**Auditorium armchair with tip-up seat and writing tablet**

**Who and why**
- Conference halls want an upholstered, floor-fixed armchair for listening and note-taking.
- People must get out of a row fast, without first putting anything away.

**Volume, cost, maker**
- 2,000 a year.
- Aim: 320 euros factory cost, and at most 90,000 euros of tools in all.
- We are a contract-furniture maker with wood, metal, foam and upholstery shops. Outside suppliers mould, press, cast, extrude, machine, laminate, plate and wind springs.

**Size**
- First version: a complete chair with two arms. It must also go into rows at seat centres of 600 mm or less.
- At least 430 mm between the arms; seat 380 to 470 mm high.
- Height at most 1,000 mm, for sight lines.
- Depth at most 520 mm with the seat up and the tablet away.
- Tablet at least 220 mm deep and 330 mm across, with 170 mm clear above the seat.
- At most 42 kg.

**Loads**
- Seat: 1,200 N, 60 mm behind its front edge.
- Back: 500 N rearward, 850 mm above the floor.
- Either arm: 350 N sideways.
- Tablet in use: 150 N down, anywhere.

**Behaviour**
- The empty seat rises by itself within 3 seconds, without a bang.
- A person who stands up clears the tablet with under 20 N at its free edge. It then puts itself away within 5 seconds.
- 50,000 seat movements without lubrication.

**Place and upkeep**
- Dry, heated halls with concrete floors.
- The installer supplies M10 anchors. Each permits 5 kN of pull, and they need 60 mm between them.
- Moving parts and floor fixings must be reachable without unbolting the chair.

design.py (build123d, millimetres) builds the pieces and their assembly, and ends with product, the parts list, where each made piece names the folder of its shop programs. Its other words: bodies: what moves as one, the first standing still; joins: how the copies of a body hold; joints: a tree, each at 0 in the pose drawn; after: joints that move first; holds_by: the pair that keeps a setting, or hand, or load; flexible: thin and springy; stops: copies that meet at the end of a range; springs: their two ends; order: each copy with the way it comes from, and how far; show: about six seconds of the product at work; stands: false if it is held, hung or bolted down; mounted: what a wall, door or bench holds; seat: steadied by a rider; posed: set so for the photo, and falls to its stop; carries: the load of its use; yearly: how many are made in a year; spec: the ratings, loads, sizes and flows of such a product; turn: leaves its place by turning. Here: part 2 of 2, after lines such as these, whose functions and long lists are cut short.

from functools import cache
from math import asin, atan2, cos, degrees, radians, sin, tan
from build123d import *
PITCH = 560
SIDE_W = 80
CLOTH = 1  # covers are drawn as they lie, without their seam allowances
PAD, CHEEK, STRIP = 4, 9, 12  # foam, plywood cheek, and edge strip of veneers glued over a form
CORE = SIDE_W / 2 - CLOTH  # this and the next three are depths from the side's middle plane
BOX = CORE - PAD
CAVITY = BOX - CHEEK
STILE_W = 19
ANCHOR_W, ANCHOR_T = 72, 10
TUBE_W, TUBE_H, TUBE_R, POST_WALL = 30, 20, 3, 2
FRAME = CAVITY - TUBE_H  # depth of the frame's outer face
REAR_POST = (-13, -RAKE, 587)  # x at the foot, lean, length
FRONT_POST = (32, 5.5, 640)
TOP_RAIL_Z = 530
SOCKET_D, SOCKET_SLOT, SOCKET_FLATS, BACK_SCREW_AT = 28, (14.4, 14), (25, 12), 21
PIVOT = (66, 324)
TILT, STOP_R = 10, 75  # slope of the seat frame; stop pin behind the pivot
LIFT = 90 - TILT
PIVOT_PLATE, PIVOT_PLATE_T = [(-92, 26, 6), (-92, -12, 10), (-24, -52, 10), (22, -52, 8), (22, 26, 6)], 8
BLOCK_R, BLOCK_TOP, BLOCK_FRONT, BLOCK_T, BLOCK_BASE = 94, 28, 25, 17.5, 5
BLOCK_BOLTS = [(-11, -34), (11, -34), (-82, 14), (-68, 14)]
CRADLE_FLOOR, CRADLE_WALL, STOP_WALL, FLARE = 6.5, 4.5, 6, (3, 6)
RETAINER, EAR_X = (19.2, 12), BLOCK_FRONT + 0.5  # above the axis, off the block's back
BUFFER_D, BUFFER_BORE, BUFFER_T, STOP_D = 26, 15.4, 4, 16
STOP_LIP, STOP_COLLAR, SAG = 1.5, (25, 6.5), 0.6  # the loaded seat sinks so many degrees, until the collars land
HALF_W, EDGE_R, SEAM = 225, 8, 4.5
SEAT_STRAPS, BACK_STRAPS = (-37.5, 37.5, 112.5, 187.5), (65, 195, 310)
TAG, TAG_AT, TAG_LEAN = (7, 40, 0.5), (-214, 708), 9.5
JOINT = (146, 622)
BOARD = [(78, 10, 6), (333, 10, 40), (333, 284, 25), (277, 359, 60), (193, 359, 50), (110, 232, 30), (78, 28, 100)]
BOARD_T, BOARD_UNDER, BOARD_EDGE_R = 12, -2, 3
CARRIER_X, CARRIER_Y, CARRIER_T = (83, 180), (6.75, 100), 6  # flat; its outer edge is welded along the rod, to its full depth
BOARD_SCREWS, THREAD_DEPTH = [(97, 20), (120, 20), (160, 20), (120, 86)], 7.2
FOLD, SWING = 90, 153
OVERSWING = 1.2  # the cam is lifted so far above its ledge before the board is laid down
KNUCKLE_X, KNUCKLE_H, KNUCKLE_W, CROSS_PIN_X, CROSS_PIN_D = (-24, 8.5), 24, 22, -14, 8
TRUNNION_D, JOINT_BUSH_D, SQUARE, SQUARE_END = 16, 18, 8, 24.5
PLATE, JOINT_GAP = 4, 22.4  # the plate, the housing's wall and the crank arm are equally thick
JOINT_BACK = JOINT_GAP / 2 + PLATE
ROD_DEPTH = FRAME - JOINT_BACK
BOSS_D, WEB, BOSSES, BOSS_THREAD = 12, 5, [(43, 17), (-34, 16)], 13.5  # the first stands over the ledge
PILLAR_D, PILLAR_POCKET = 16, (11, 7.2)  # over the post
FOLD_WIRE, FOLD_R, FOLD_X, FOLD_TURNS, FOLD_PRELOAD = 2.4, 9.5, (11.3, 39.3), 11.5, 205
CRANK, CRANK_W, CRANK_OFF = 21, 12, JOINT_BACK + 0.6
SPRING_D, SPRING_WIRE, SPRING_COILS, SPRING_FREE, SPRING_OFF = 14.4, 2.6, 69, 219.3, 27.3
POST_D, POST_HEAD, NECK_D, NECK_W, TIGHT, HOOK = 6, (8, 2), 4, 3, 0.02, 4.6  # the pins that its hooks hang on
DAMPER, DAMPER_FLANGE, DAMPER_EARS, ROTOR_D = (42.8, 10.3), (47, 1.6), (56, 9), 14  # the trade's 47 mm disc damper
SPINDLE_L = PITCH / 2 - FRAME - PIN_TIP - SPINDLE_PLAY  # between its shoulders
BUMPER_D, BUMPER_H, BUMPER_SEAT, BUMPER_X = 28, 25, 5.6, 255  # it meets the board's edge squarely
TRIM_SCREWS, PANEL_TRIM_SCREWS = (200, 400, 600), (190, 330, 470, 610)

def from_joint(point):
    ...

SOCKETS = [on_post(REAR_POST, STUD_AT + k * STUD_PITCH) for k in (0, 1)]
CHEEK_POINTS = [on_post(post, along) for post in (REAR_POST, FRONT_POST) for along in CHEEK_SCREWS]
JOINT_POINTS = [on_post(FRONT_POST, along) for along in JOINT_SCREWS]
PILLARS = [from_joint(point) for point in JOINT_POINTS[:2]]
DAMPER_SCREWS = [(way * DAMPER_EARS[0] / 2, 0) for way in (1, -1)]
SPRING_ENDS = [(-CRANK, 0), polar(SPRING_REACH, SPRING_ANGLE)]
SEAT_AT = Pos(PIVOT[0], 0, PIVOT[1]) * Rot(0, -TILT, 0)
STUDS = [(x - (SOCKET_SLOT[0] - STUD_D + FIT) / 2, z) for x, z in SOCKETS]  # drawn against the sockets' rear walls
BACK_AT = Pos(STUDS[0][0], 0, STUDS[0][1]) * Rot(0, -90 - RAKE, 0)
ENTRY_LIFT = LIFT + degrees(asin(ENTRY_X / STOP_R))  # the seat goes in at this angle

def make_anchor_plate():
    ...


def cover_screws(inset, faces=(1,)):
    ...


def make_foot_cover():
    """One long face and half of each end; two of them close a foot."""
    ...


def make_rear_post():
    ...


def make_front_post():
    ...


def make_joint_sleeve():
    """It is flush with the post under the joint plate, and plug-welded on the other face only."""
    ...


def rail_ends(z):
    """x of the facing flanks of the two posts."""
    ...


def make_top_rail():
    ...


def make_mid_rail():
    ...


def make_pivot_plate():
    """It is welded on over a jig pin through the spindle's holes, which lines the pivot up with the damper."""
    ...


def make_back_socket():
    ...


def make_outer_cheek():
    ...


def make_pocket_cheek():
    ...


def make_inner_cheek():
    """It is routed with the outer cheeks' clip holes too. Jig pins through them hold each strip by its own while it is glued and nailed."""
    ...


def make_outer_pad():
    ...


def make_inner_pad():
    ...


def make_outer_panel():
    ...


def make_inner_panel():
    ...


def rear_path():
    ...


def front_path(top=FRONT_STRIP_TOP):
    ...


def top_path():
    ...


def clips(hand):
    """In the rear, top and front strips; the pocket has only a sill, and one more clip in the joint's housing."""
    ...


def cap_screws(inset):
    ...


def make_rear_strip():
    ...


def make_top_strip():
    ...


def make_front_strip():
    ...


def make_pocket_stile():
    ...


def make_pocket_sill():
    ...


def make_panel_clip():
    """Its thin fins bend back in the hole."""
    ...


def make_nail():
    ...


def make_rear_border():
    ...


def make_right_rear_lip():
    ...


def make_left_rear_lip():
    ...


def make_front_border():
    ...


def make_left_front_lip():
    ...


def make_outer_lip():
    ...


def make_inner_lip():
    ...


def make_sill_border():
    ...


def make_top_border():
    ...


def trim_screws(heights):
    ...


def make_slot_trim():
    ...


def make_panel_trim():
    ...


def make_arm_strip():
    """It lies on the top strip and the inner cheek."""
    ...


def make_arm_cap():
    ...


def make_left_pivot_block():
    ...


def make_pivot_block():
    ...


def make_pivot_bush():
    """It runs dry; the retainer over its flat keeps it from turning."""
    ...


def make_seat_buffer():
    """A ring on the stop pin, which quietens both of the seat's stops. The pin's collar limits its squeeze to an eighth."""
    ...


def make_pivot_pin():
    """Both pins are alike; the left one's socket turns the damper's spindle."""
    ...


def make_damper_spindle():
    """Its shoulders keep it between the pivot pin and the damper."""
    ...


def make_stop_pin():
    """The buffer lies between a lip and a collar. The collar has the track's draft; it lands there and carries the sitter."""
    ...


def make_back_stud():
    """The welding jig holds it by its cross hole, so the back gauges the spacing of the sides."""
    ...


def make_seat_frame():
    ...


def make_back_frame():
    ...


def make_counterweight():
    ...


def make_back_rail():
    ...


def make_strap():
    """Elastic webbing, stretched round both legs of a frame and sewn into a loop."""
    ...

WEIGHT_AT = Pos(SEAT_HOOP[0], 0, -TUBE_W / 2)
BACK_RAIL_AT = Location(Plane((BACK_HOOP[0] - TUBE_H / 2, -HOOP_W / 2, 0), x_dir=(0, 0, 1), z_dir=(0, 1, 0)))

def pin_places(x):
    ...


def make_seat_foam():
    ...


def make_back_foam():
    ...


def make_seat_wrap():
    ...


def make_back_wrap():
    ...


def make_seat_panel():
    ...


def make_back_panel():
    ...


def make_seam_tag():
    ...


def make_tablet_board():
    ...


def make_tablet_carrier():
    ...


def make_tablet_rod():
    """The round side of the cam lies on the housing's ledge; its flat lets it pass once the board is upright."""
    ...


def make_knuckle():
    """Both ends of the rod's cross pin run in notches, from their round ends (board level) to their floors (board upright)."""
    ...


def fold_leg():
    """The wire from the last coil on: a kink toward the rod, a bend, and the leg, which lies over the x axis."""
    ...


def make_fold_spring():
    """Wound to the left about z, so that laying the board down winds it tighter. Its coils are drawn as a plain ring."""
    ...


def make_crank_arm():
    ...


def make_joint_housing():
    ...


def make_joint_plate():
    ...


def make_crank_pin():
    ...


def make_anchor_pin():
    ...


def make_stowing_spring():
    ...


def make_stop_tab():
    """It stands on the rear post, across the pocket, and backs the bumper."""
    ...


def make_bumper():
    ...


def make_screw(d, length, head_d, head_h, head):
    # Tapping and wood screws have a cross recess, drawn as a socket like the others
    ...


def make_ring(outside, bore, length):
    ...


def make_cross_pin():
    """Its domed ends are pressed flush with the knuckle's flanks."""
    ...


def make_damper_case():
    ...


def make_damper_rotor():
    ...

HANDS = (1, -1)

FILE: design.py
def side(hand, depth=0):
    """The side's own origin, moved by depth toward the seat."""
    return Pos(0, hand * (depth - PITCH / 2), 0)


def facing(hand, point, depth, way=1):
    """A place in a side whose z axis points to the seat (way 1) or away from it, y up."""
    return side(hand, depth) * Location(Plane((point[0], 0, point[1]), x_dir=(-hand * way, 0, 0), z_dir=(0, hand * way, 0)))

def layer(hand, depth, thickness, point=(0, 0)):
    """The place of a flat piece that reaches from depth toward the seat."""
    return side(hand, depth + thickness * (hand > 0)) * Location(Plane.XZ) * Pos(*point)


def post_at(hand, post):
    return side(hand, CAVITY - TUBE_H / 2) * Pos(post[0], 0, ANCHOR_T) * Rot(0, post[1], 0)


def rail_at(hand, z):
    return side(hand, CAVITY - TUBE_H / 2) * Pos(rail_ends(z)[0], 0, z) * Rot(0, 90, 0)


def nail_places(hand):
    points = [path @ u for path in (rear_path(), top_path(), front_path()) for u in (0.15, 0.45, 0.85)]
    return [facing(hand, (p.X, p.Z), BOX) for p in points]


JOINT_AT = layer(1, ROD_DEPTH, 0, JOINT)
TABLET_AT = side(1, ROD_DEPTH) * Pos(JOINT[0], 0, JOINT[1])
TAB_AT = JOINT_AT * Rot(0, 0, -SWING) * Pos(BUMPER_X, BOARD[0][1] - BUMPER_H, 0) * Rot(-90, 0, 0)
FOLD_SPRING_AT = JOINT_AT * Location(Plane.YZ.offset(sum(FOLD_X) / 2))
FOLD_TIPS = [(FOLD_SPRING_AT * Rot(0, end, 0) * Pos(fold_leg() @ 1)).position for end in (180, 0)]
CRANK_PIN, ANCHOR_PIN = [(JOINT_AT * Pos(*end, -SPRING_OFF)).position for end in SPRING_ENDS]
BLOCK_DEPTH = CAVITY + PIVOT_PLATE_T
STILE_AT, PANEL_TRIM_AT = side(1, CAVITY - STILE_W / 2), side(1, -CAVITY - CHEEK / 2)

if __name__ == "__main__":
    covers = [side(h) * Rot(0, 0, turn) for h in HANDS for turn in (0, 180)]
    under_arms = [side(h) * place * Rot(180, 0, 0) for h in HANDS for place in cap_screws(CLOTH + STRIP)]
    cushion_ends = [Pos(0, y, 0) * Location(Plane.XZ) for y in (CLOTH - HALF_W, HALF_W)]
    pull = ANCHOR_PIN - CRANK_PIN
    plate_back, crank_back = JOINT_AT * Pos(0, 0, -JOINT_BACK), JOINT_AT * Pos(0, 0, -CRANK_OFF - PLATE)
    housing_back = JOINT_AT * Pos(0, 0, JOINT_BACK)
    post_back = facing(-1, PIVOT, FRAME, -1)  # the mid rail's weld is dressed flush here
    seat_damper = post_back * Rot(0, 0, 90 + FRONT_POST[1])

    def copies(piece, places):
        return [place * piece for place in places]

    assembly = Compound(children=[
        *copies(make_anchor_plate(), [side(h) for h in HANDS]),  # Anchor plate
        *copies(make_foot_cover(), covers),  # Foot cover
        *copies(make_screw(4, 6, 7.6, 2.2, "round"), [c * place for c in covers for place in cover_screws(0)]),  # Cover screw
        *copies(make_rear_post(), [post_at(h, REAR_POST) for h in HANDS]),  # Rear post
        *copies(make_front_post(), [post_at(h, FRONT_POST) for h in HANDS]),  # Front post
        *copies(make_joint_sleeve(), [facing(1, p, FRAME) for p in JOINT_POINTS]),  # Joint sleeve
        *copies(make_top_rail(), [rail_at(h, TOP_RAIL_Z) for h in HANDS]),  # Top rail
        *copies(make_mid_rail(), [rail_at(h, PIVOT[1]) for h in HANDS]),  # Mid rail
        *copies(make_pivot_plate(), [layer(h, CAVITY, PIVOT_PLATE_T, PIVOT) for h in HANDS]),  # Pivot plate
        *copies(make_back_socket(), [facing(h, p, CAVITY) for h in HANDS for p in SOCKETS]),  # Back socket
        *copies(make_screw(5, 25, 9.5, 2.75, "round"), [side(h, CAVITY + BACK_SCREW_AT) * Pos(x - SOCKET_FLATS[0] / 2, 0, z) * Rot(0, -90, 0) for h in HANDS for x, z in SOCKETS]),  # Back screw
        *copies(make_inner_cheek(), [layer(h, CAVITY, CHEEK) for h in HANDS]),  # Inner cheek
        layer(1, -BOX, CHEEK) * make_pocket_cheek(),  # Pocket cheek-1
        layer(-1, -BOX, CHEEK) * make_outer_cheek(),  # Outer cheek-1
        *copies(make_screw(4.2, 16, 8, 3.4, "round"), [facing(h, p, BOX) for h in HANDS for p in CHEEK_POINTS]),  # Cheek screw
        *copies(make_rear_strip(), [side(h) for h in HANDS]),  # Rear strip
        *copies(make_top_strip(), [side(h) for h in HANDS]),  # Top strip
        side(-1) * make_front_strip(),  # Front strip-1
        STILE_AT * make_pocket_stile(),  # Pocket stile-1
        side(1, -STILE_W / 2) * make_pocket_sill(),  # Pocket sill-1
        *copies(make_nail(), [place for h in HANDS for place in nail_places(h)]),  # Nail
        *copies(make_panel_clip(), [facing(h, p, -BOX, -1) for h in HANDS for points in clips(h) for p in points]),  # Panel clip
        *copies(make_inner_pad(), [layer(h, BOX, PAD) for h in HANDS]),  # Inner pad
        *copies(make_outer_pad(), [layer(h, -CORE, PAD) for h in HANDS]),  # Outer pad
        *copies(make_inner_panel(), [layer(h, CORE, CLOTH) for h in HANDS]),  # Inner panel
        *copies(make_outer_panel(), [layer(h, -SIDE_W / 2, CLOTH) for h in HANDS]),  # Outer panel
        *copies(make_rear_border(), [side(h) for h in HANDS]),  # Rear border
        *copies(make_right_rear_lip(), [side(h) for h in HANDS]),  # Right rear lip
        *copies(make_left_rear_lip(), [side(h) for h in HANDS]),  # Left rear lip
        *copies(make_top_border(), [side(h) for h in HANDS]),  # Top border
        side(-1) * make_front_border(),  # Front border-1
        side(-1) * make_left_front_lip(),  # Left front lip-1
        side(1) * make_outer_lip(),  # Outer lip-1
        side(1) * make_inner_lip(),  # Inner lip-1
        side(1) * make_sill_border(),  # Sill border-1
        STILE_AT * make_slot_trim(),  # Slot trim-1
        *copies(make_screw(3, 16, 6, 1.5, "countersunk"), [STILE_AT * place for place in trim_screws(TRIM_SCREWS)]),  # Trim screw
        PANEL_TRIM_AT * make_panel_trim(),  # Panel trim-1
        *copies(make_screw(2.5, 16, 5, 1.25, "countersunk"), [PANEL_TRIM_AT * place for place in trim_screws(PANEL_TRIM_SCREWS)]),  # Panel trim screw
        *copies(make_arm_strip(), [side(h) for h in HANDS]),  # Arm strip
        *copies(make_arm_cap(), [side(h) for h in HANDS]),  # Arm cap
        *copies(make_ring(15, 5.3, 1), under_arms),  # Arm washer
        *copies(make_screw(5, 20, 8.5, 5, "cap"), [place * Pos(0, 0, 1) for place in under_arms]),  # Arm screw
        facing(1, PIVOT, BLOCK_DEPTH) * make_pivot_block(),  # Pivot block-1
        facing(-1, PIVOT, BLOCK_DEPTH) * make_left_pivot_block(),  # Left pivot block-1
        *copies(make_screw(6, 12, 10.5, 3.3, "round"), [Pos(x, 0, z) * facing(h, PIVOT, BLOCK_DEPTH + BLOCK_BASE) for h in HANDS for x, z in BLOCK_BOLTS]),  # Block screw
        *copies(make_screw(5, 50, 9.5, 2.75, "round"), [side(h, BLOCK_DEPTH + RETAINER[1]) * Pos(PIVOT[0] + EAR_X, 0, PIVOT[1] + RETAINER[0]) * Rot(0, 90, 0) for h in HANDS]),  # Retainer screw
        *copies(make_pivot_bush(), [facing(h, PIVOT, BLOCK_DEPTH + CRADLE_FLOOR) for h in HANDS]),  # Pivot bush
        SEAT_AT * make_seat_frame(),  # Seat frame-1
        SEAT_AT * WEIGHT_AT * make_counterweight(),  # Counterweight-1
        *copies(make_pivot_pin(), [SEAT_AT * place for place in pin_places(0)]),  # Pivot pin
        *copies(make_stop_pin(), [SEAT_AT * place for place in pin_places(-STOP_R)]),  # Stop pin
        *copies(make_seat_buffer(), [SEAT_AT * place * Pos(0, 0, -STOP_LIP - BUFFER_T) for place in pin_places(-STOP_R)]),  # Seat buffer
        *copies(make_strap(), [SEAT_AT * Pos(x, 0, 0) for x in SEAT_STRAPS] + [BACK_AT * Pos(x, 0, 0) for x in BACK_STRAPS]),  # Strap
        SEAT_AT * make_seat_foam(),  # Seat foam-1
        SEAT_AT * make_seat_wrap(),  # Seat wrap-1

        *copies(make_seat_panel(), [SEAT_AT * end for end in cushion_ends]),  # Seat panel
        BACK_AT * make_back_frame(),  # Back frame-1
        BACK_AT * BACK_RAIL_AT * make_back_rail(),  # Back rail-1
        *copies(make_back_stud(), [Pos(0, 0, z) * pin_places(x)[k] for k in (0, 1) for x, z in STUDS]),  # Back stud
        BACK_AT * make_back_foam(),  # Back foam-1
        BACK_AT * make_back_wrap(),  # Back wrap-1
        *copies(make_back_panel(), [BACK_AT * end for end in cushion_ends]),  # Back panel

        Location(Plane.XZ.offset(HALF_W)) * Pos(*TAG_AT) * Rot(0, 0, TAG_LEAN) * make_seam_tag(),  # Seam tag-1
        TABLET_AT * make_tablet_board(),  # Tablet board-1
        TABLET_AT * Pos(0, 0, BOARD_UNDER - CARRIER_T) * make_tablet_carrier(),  # Tablet carrier-1
        *copies(make_screw(4, 12, 8.96, 2.48, "countersunk"), [TABLET_AT * Pos(*p, BOARD_UNDER - CARRIER_T) * Rot(180, 0, 0) for p in BOARD_SCREWS]),  # Board screw
        JOINT_AT * make_tablet_rod(),  # Tablet rod-1
        FOLD_SPRING_AT * make_fold_spring(),  # Fold spring-1
        JOINT_AT * Pos(CROSS_PIN_X, 0, 0) * make_cross_pin(),  # Cross pin-1
        JOINT_AT * make_knuckle(),  # Knuckle-1
        JOINT_AT * make_joint_housing(),  # Joint housing-1
        plate_back * make_joint_plate(),  # Joint plate-1
        *copies(make_ring(JOINT_BUSH_D, TRUNNION_D, PLATE), [housing_back * Pos(0, 0, -PLATE), plate_back]),  # Joint bush
        *copies(make_screw(5, 16, 11.2, 3.1, "countersunk"), [plate_back * Pos(p) * Rot(180, 0, 0) for p in BOSSES]),  # Housing screw
        *copies(make_screw(6, 35, 10, 6, "cap"), [housing_back * Pos(*p, -PILLAR_POCKET[1]) for p in PILLARS]),  # Joint screw
        plate_back * Pos(*from_joint(JOINT_POINTS[2]), PLATE) * make_screw(6, 16, 10.5, 3.3, "round"),  # Plate screw-1
        *copies(make_damper_case(), [housing_back, seat_damper]),  # Damper case
        *copies(make_damper_rotor(), [housing_back, post_back * Rot(0, 0, -TILT)]),  # Damper rotor
        SEAT_AT * pin_places(0)[1] * Pos(0, 0, SPINDLE_L / 2) * make_damper_spindle(),  # Damper spindle-1
        *copies(make_screw(4.2, 9.5, 8, 3.4, "round"), [seat_damper * Pos(*p, DAMPER_FLANGE[1]) for p in DAMPER_SCREWS]),  # Seat damper screw
        *copies(make_screw(4, 5, 7.6, 2.2, "round"), [housing_back * Pos(*p, DAMPER_FLANGE[1]) for p in DAMPER_SCREWS]),  # Damper screw
        crank_back * make_crank_arm(),  # Crank arm-1
        crank_back * Rot(180, 0, 0) * make_screw(4, 10, 8.96, 2.48, "countersunk"),  # Crank screw-1
        JOINT_AT * Pos(*SPRING_ENDS[0], -SPRING_OFF) * make_crank_pin(),  # Crank pin-1
        JOINT_AT * Pos(*SPRING_ENDS[1], -SPRING_OFF) * make_anchor_pin(),  # Anchor pin-1
        Location(Plane(CRANK_PIN, x_dir=pull.cross(Vector(0, 1, 0)), z_dir=pull)) * Pos(0, 0, -HOOK) * make_stowing_spring(),  # Stowing spring-1
        TAB_AT * make_stop_tab(),  # Stop tab-1
        TAB_AT * make_bumper(),  # Bumper-1
        TAB_AT * Pos(0, 0, BUMPER_SEAT) * make_screw(5, 12, 9.5, 2.75, "round"),  # Bumper screw-1
    ])


# ---------------------------------------------------------------- the product

def each(name, *numbers):
    return [f"{name}-{n}" for n in numbers]


def share(name, k, count):
    """The k-th lot of count copies."""
    return each(name, *range((k - 1) * count + 1, k * count + 1))


def put(names, way=None, travel=60):
    names = [names] if isinstance(names, str) else names
    return {"put": names, "from": list(way), "travel": travel} if way else {"put": names}


def axis_of(place):
    return Plane(place).z_dir


UP, DOWN, AHEAD, BEHIND = (0, 0, 1), (0, 0, -1), (1, 0, 0), (-1, 0, 0)
LEFTWARD, RIGHTWARD = (0, 1, 0), (0, -1, 0)


def cushion_steps(name, cross_bar, pins, straps, at):
    """pins: those of the right end, then those of the left."""
    return [put(f"{name} frame-1"), put(cross_bar, -Plane(at).x_dir), put(pins[0], RIGHTWARD), put(pins[1], LEFTWARD),
            {"put": straps, "in_place": "wound"},
            put(f"{name} foam-1", axis_of(at), 150),  # it is poured round the frame in its mould
            # Wrap and panels are sewn into a bag first, which is pulled over the foam and closed underneath
            put(f"{name} wrap-1", LEFTWARD, 500), put(f"{name} panel-1", RIGHTWARD), put(f"{name} panel-2", LEFTWARD)]


def group(name, *steps):
    return {"group": name, "steps": steps}


def screwed(screws, places):
    return [put(screw, axis_of(place), 20) for screw, place in zip(screws, places)]


# The rod's tail, the fold spring and the cam go in greased.
TABLET_STEPS = [
    put("Tablet rod-1"), put("Tablet carrier-1", DOWN), put("Fold spring-1", BEHIND, 90), put("Knuckle-1", BEHIND), put("Cross pin-1", LEFTWARD),
    group("housing", put("Joint housing-1"), put("Joint bush-1", RIGHTWARD)), put("@housing", RIGHTWARD),
    group("plate", put("Joint plate-1"), put(["Joint bush-2", "Anchor pin-1"], LEFTWARD)), put("@plate", LEFTWARD),
    put(each("Housing screw", 1, 2), LEFTWARD),
    group("crank", put("Crank arm-1"), put("Crank pin-1", LEFTWARD)), put("@crank", LEFTWARD), put("Crank screw-1", LEFTWARD),
    put("Stowing spring-1", LEFTWARD), put(["Damper case-1", "Damper rotor-1"], RIGHTWARD), put(each("Damper screw", 1, 2), RIGHTWARD),
    put("Tablet board-1", UP), put(share("Board screw", 1, 4), DOWN)]

# Of each side: ways to the seat and away from it, outer cheek, pivot block, and rear and front cloth inside and outside
SIDES = {1: (LEFTWARD, RIGHTWARD, "Pocket cheek-1", "Pivot block-1", ("Left rear lip-1", "Inner lip-1"), ("Right rear lip-1", "Outer lip-1")),
         2: (RIGHTWARD, LEFTWARD, "Outer cheek-1", "Left pivot block-1", ("Right rear lip-2", "Front border-1"), ("Left rear lip-2", "Left front lip-1"))}


def side_steps(k):
    right, (inner, outer, _, block, lips, _) = k == 1, SIDES[k]
    steps = [put(f"Anchor plate-{k}"), put([f"Rear post-{k}", f"Front post-{k}"], UP), put([f"Top rail-{k}", f"Mid rail-{k}"], inner),
             put([f"Pivot plate-{k}", *share("Back socket", k, 2)], inner), *[put(["Stop tab-1", *share("Joint sleeve", 1, 3)], outer)] * right,
             put(f"Inner cheek-{k}", inner), put(share("Cheek screw", k, 6), inner),
             *[put(name, outer) for name in (f"Rear strip-{k}", f"Top strip-{k}", *(["Pocket stile-1", "Pocket sill-1"] if right else ["Front strip-1"]))],
             put(share("Nail", k, 9), inner), put(f"Inner pad-{k}", inner),
             # The inner panel, its lips and the borders are sewn together first, and go on before the arm
             put(f"Rear border-{k}", BEHIND), put(lips[0], BEHIND), put(lips[1], AHEAD), *[put("Sill border-1", AHEAD)] * right,
             put(f"Inner panel-{k}", inner), put(f"Top border-{k}", UP),
             group(f"arm {k}", put(f"Arm strip-{k}"), {"put": [f"Arm cap-{k}"], "in_place": "poured"}), put(f"@arm {k}", UP)]
    for place, washer, screw in zip(cap_screws(0), share("Arm washer", k, 3), share("Arm screw", k, 3)):
        steps += [put(washer, -axis_of(place), 30), put(screw, -axis_of(place), 30)]
    steps += [put(block, inner), put(share("Block screw", k, 4), inner)]
    if right:
        steps += [put("Bumper-1", axis_of(TAB_AT), 30), put("Bumper screw-1", axis_of(TAB_AT), 40),
                  put("Slot trim-1", AHEAD), *screwed(share("Trim screw", 1, 3), trim_screws(TRIM_SCREWS))]
    return steps


def clip_names(k):
    first, count = [sum(map(len, clips(hand))) for hand in HANDS]
    return each("Panel clip", *(range(1, first + 1) if k == 1 else range(first + 1, first + count + 1)))


def panel_steps(k):
    """An outer cheek is padded and covered on the bench."""
    _, outer, cheek, _, _, lips = SIDES[k]
    steps = [put(cheek), put(clip_names(k), outer), put(f"Outer pad-{k}", outer), put(lips[0], BEHIND), put(lips[1], AHEAD), put(f"Outer panel-{k}", outer)]
    return steps + [put("Panel trim-1", AHEAD), *screwed(share("Panel trim screw", 1, 4), trim_screws(PANEL_TRIM_SCREWS))] * (k == 1)


def side_joins(k):
    _, _, cheek, _, inner_lips, outer_lips = SIDES[k]
    pairs = {
        "weld": [("Anchor plate", "Rear post"), ("Anchor plate", "Front post"), ("Top rail", "Rear post"), ("Top rail", "Front post"),
                 ("Mid rail", "Rear post"), ("Mid rail", "Front post"), ("Pivot plate", "Front post"), ("Pivot plate", "Mid rail")],  # MAG
        "glue": [("Inner cheek", "Rear strip"), ("Inner cheek", "Top strip"), ("Inner pad", "Inner cheek"), ("Rear border", "Rear strip"),
                 ("Outer panel", "Outer pad")],
        "sew": [("Inner panel", "Top border")], "overmould": [("Arm cap", "Arm strip")], "press": [("Seat buffer", "Stop pin")]}
    joins = [[f"{a}-{k}", f"{b}-{k}", how] for how in pairs for a, b in pairs[how]]
    joins += [[socket, f"Rear post-{k}", "weld"] for socket in share("Back socket", k, 2)]
    joins += [[lip, f"Inner panel-{k}", "sew"] for lip in inner_lips] + [[inner_lips[0], f"Rear border-{k}", "sew"]]
    joins += [[lip, f"Outer panel-{k}", "sew"] for lip in outer_lips] + [[piece, cheek, "glue"] for piece in (f"Outer pad-{k}", *outer_lips)]
    holders = [f"Rear strip-{k}", f"Top strip-{k}", *(["Pocket sill-1", "Joint housing-1"] if k == 1 else ["Front strip-1"])]
    held = [holder for holder, points in zip(holders, clips(HANDS[k - 1])) for _ in points]
    return joins + [[clip, piece, "press"] for clip, holder in zip(clip_names(k), held) for piece in (cheek, holder)]


def cushion_joins(name, steel, straps):
    frame, foam_copy = f"{name} frame-1", f"{name} foam-1"
    return ([[frame, piece, "weld"] for piece in steel]
            + [[strap, frame, "tie"] for strap in straps]
            + [[foam_copy, piece, "overmould"] for piece in (frame, *steel, *straps)]
            + [[f"{name} wrap-1", panel, "sew"] for panel in each(f"{name} panel", 1, 2)])


def made(material, finish, *names):
    return {name: {"folder": name.lower().replace(" ", "_"), "material": material, "finish": finish} for name in names}


SEAT_STEEL = ["Counterweight-1", *each("Pivot pin", 1, 2), *each("Stop pin", 1, 2)]
BACK_STEEL = ["Back rail-1", *share("Back stud", 1, 4)]
SEAT_AXIS = {"at": [PIVOT[0], 0, PIVOT[1]], "axis": [0, -1, 0]}
SEAT_WEBBING, BACK_WEBBING = each("Strap", 1, 2, 3, 4), each("Strap", 5, 6, 7)
GREY = "#8d878c fabric"
ROTARY_DAMPER = {"bought": "sealed rotary disc damper 47 mm, both ways, 2 N m at 20 rpm, 8 mm square drive"}

product = {
    "name": "Auditorium armchair with tip-up seat and writing tablet",
    "yearly": 2000,
    "pieces": {
        **made("mild steel S235", "black paint", "Pivot plate", "Back socket", "Stop tab", "Joint sleeve"),
        **made("structural steel S355", "black paint", "Anchor plate", "Rear post", "Front post", "Top rail", "Mid rail", "Tablet carrier"),
        **made("mild steel S235", "steel", "Counterweight", "Back frame", "Back rail"),
        **made("mild steel S235", "zinc steel", "Arm strip"),
        **made("structural steel S355", "zinc steel", "Joint plate", "Crank arm"),
        **made("structural steel S355", "steel", "Seat frame", "Pivot pin", "Stop pin"),
        **made("cold-heading steel C10C", "steel", "Back stud"),
        **made("case-hardening steel 16MnCr5", "zinc steel", "Tablet rod"),  # bright bar, left unhardened for welding
        **made("free-cutting steel 11SMnPb30", "blackened steel", "Crank pin", "Anchor pin", "Damper spindle"),
        **made("steel DC01", "#a9adb3 paint", "Foot cover"),
        **made("plywood", "plywood", "Inner cheek", "Outer cheek", "Pocket cheek", "Rear strip", "Top strip", "Front strip", "Pocket stile", "Pocket sill"),
        **made("foam", "#e6dcb4 foam", "Inner pad", "Outer pad", "Seat foam", "Back foam"),  # polyurethane of 50 to 65 kg/m3
        **made("foam", "#161616 plastic", "Arm cap"),  # integral-skin polyurethane, firm to the hand
        # Borders, lips and wraps are cut flat and take their shape when they are pulled on
        **made("fabric", GREY, "Inner panel", "Outer panel", "Rear border", "Top border", "Front border", "Outer lip", "Inner lip", "Sill border",
               "Right rear lip", "Left rear lip", "Left front lip", "Seat wrap", "Seat panel", "Back wrap", "Back panel"),
        **made("fabric", "#b4b6bc fabric", "Seam tag"),
        **made("fabric", "black fabric", "Strap"),  # elastic upholstery webbing
        **made("ABS", "#8d878c plastic", "Slot trim", "Panel trim"),
        **made("aluminium A380", "aluminium", "Pivot block", "Left pivot block"),
        **made("cast steel", "zinc steel", "Joint housing"),
        **made("aluminium 7075-T6", "dark grey anodised aluminium", "Knuckle"),
        **made("acetal (POM)", "black plastic", "Pivot bush"),
        **made("TPU", "black rubber", "Seat buffer"),  # a damping grade of 92 Shore A
        **made("phenolic laminate", "#1a1a1a plastic", "Tablet board"),
        **made("spring steel", "steel", "Stowing spring", "Fold spring"),
        # All machine screws but the cover screws go in with a medium thread-locker
        "Cover screw": {"bought": "ISO7380 M4x6", "finish": "zinc steel"},
        "Back screw": {"bought": "ISO7380 M5x25"},
        "Cheek screw": {"bought": "TAPPING 4.2x16"},
        "Trim screw": {"bought": "WOOD 3x16"},
        "Panel trim screw": {"bought": "WOOD 2.5x16"},
        "Panel clip": {"bought": "fir-tree panel clip for a 4.2 hole, 22 long, head 10", "material": "PA6", "finish": "black plastic", "grams": 0.4, "flexible": True},
        "Arm washer": {"bought": "large or penny washer ISO7093 M5, 15 x 1, zinc steel", "material": "steel", "finish": "zinc steel", "grams": 1.2},
        "Arm screw": {"bought": "ISO4762 M5x20"},
        "Block screw": {"bought": "ISO7380 M6x12"},
        "Retainer screw": {"bought": "ISO7380 M5x50"},
        "Board screw": {"bought": "ISO10642 M4x12"},
        "Housing screw": {"bought": "ISO10642 M5x16"},
        "Joint screw": {"bought": "ISO4762 M6x35"},
        "Plate screw": {"bought": "ISO7380 M6x16"},
        "Crank screw": {"bought": "ISO10642 M4x10"},
        "Damper screw": {"bought": "ISO7380 M4x5"},
        "Seat damper screw": {"bought": "TAPPING 4.2x9.5"},
        "Damper case": {**ROTARY_DAMPER, "material": "steel", "finish": "zinc steel", "grams": 45},
        "Damper rotor": {**ROTARY_DAMPER, "material": "PA6-GF30", "finish": "black plastic", "grams": 5},
        "Joint bush": {"bought": "wrapped composite bush 16 x 18 x 4", "material": "mild steel strip with sintered bronze and PTFE lining",
                       "finish": "tin-plated steel", "grams": 1.6},
        "Bumper screw": {"bought": "ISO7380 M5x12"},
        "Cross pin": {"bought": "grooved pin ISO 8740 8 x 22", "material": "steel", "finish": "steel", "grams": 8.3},
        "Nail": {"bought": "nail 1.4 x 25, lost head 2.1, steel", "material": "mild steel wire", "finish": "bright steel", "grams": 0.3},
        "Bumper": {"bought": "screw-on rubber door bumper with a moulded-in washer, 28 across, 25 high", "material": "rubber", "finish": "black rubber", "grams": 14},
    },
    "bodies": {
        "frame": [],
        "seat": ["Seat frame-1", *SEAT_STEEL, *each("Seat buffer", 1, 2), *SEAT_WEBBING, "Seat foam-1", "Seat wrap-1", *each("Seat panel", 1, 2),
                 "Damper spindle-1", "Damper rotor-2"],
        "knuckle": ["Knuckle-1", "Crank arm-1", "Crank screw-1", "Crank pin-1", "Damper rotor-1"],
        "tablet": ["Tablet rod-1", "Cross pin-1", "Tablet carrier-1", "Tablet board-1", *share("Board screw", 1, 4)],
    },
    "joins": [
        *side_joins(1), *side_joins(2),
        ["Front strip-1", "Inner cheek-2", "glue"], ["Pocket stile-1", "Inner cheek-1", "glue"], ["Pocket sill-1", "Pocket stile-1", "glue"],
        ["Front border-1", "Front strip-1", "glue"], ["Inner lip-1", "Pocket stile-1", "glue"], ["Sill border-1", "Pocket sill-1", "glue"],
        *cushion_joins("Seat", SEAT_STEEL, SEAT_WEBBING), *cushion_joins("Back", BACK_STEEL, BACK_WEBBING),
        ["Seam tag-1", "Back panel-1", "sew"],
        *[[sleeve, "Front post-1", "weld"] for sleeve in share("Joint sleeve", 1, 3)],
        ["Stop tab-1", "Rear post-1", "weld"], ["Tablet rod-1", "Tablet carrier-1", "weld"], ["Cross pin-1", "Tablet rod-1", "press"],
        ["Joint bush-1", "Joint housing-1", "press"], ["Joint bush-2", "Joint plate-1", "press"],
        ["Crank pin-1", "Crank arm-1", "press"], ["Anchor pin-1", "Joint plate-1", "press"],
    ],
    "joints": [
        # The sitter holds the seat down; when it is left, the counterweight lifts it at about 1 rad/s against its damper
        {"name": "tip", "type": "hinge", "on": "frame", "moves": "seat", **SEAT_AXIS, "range": [-SAG, LIFT], "holds_by": "hand", "posed": True},
        # The cam catches on its ledge while the board is down. Upright, the board is meant to sink home against the damper.
        {"name": "swing", "type": "hinge", "on": "frame", "moves": "knuckle", "at": TABLET_AT.position, "axis": [0, 1, 0], "range": [-OVERSWING, SWING],
         "after": {"fold": FOLD}, "holds_by": ["Tablet rod-1", "Joint housing-1"]},
        {"name": "fold", "type": "hinge", "on": "knuckle", "moves": "tablet", "at": TABLET_AT.position, "axis": [1, 0, 0], "range": [0, FOLD]},
    ],
    "stops": [
        {"joint": "tip", "at": -SAG, "between": ["Stop pin-1", "Pivot block-1"]},
        {"joint": "tip", "at": LIFT, "between": ["Seat buffer-1", "Pivot block-1"]},
        {"joint": "swing", "at": -OVERSWING, "between": ["Tablet rod-1", "Joint housing-1"]},
        {"joint": "swing", "at": SWING, "between": ["Tablet board-1", "Bumper-1"]},
        {"joint": "fold", "at": 0, "between": ["Cross pin-1", "Knuckle-1"]},
        {"joint": "fold", "at": FOLD, "between": ["Cross pin-1", "Knuckle-1"]},
    ],
    "springs": [{"copy": "Stowing spring-1", "from": ["knuckle", CRANK_PIN], "to": ["frame", ANCHOR_PIN]},
                {"copy": "Fold spring-1", "from": ["knuckle", FOLD_TIPS[0]], "to": ["tablet", FOLD_TIPS[1]]}],
    "order": [
        group("right side", *side_steps(1)), put("@right side"), group("left side", *side_steps(2)), put("@left side", LEFTWARD, 100),
        group("back", *cushion_steps("Back", "Back rail-1", [share("Back stud", k, 2) for k in (1, 2)], BACK_WEBBING, BACK_AT), put("Seam tag-1", RIGHTWARD)),
        {"put": ["@back"], "path": [[0, 0, 25], [-300, 0, 0]]}, put(share("Back screw", 1, 4), BEHIND, 40),
        # The sides are still open: the installer's four M10 floor anchors are now tightened from above, with a socket
        group("seat", *cushion_steps("Seat", "Counterweight-1", [[f"Pivot pin-{k}", f"Stop pin-{k}"] for k in (1, 2)], SEAT_WEBBING, SEAT_AT),
              put(["Pivot bush-1", "Seat buffer-1"], RIGHTWARD), put(["Pivot bush-2", "Seat buffer-2"], LEFTWARD)),
        {"put": ["@seat"], "turn": {**SEAT_AXIS, "angle": ENTRY_LIFT}, "path": [[0, 0, 106], [500, 0, 0]]}, put(each("Retainer screw", 1, 2), AHEAD, 60),
        put("Damper spindle-1", LEFTWARD, 90), put(["Damper case-2", "Damper rotor-2"], LEFTWARD), put(each("Seat damper screw", 1, 2), LEFTWARD),
        group("tablet", *TABLET_STEPS), put("@tablet", RIGHTWARD, 500), put(["Joint screw-1", "Joint screw-2", "Plate screw-1"], RIGHTWARD),
        group("right panel", *panel_steps(1)), put("@right panel", RIGHTWARD), group("left panel", *panel_steps(2)), put("@left panel", LEFTWARD),
        put(each("Foot cover", 1, 3), RIGHTWARD, 90), put(each("Foot cover", 2, 4), LEFTWARD, 90),
        put(each("Cover screw", 1, 4, 5, 8), AHEAD, 20), put(each("Cover screw", 2, 3, 6, 7), BEHIND, 20),
    ],
    "show": [
        {"move": {"fold": FOLD}, "seconds": 0.6}, {"move": {"swing": SWING}, "seconds": 1.6}, {"move": {"tip": LIFT}, "seconds": 1.4},
        {"move": {"tip": 0}, "seconds": 0.8}, {"move": {"swing": 0}, "seconds": 1.2}, {"move": {"fold": 0}, "seconds": 0.6},
    ],
    "carries": [{"on": ["Seat frame-1"], "newtons": 1335}, {"on": ["Tablet board-1"], "newtons": 200}],  # the sitter reaches the frame through foam and straps
    "spec": {"size": [None, PITCH + SIDE_W, 910], "grams": 37000,
             "loads": [{"on": "Back frame-1", "newtons": 560, "way": BEHIND}, {"on": "Arm strip-2", "newtons": 750, "way": DOWN},
                       {"on": "Arm strip-2", "newtons": 400, "way": LEFTWARD}]},
    "stands": False,
    "mounted": each("Anchor plate", 1, 2),
}
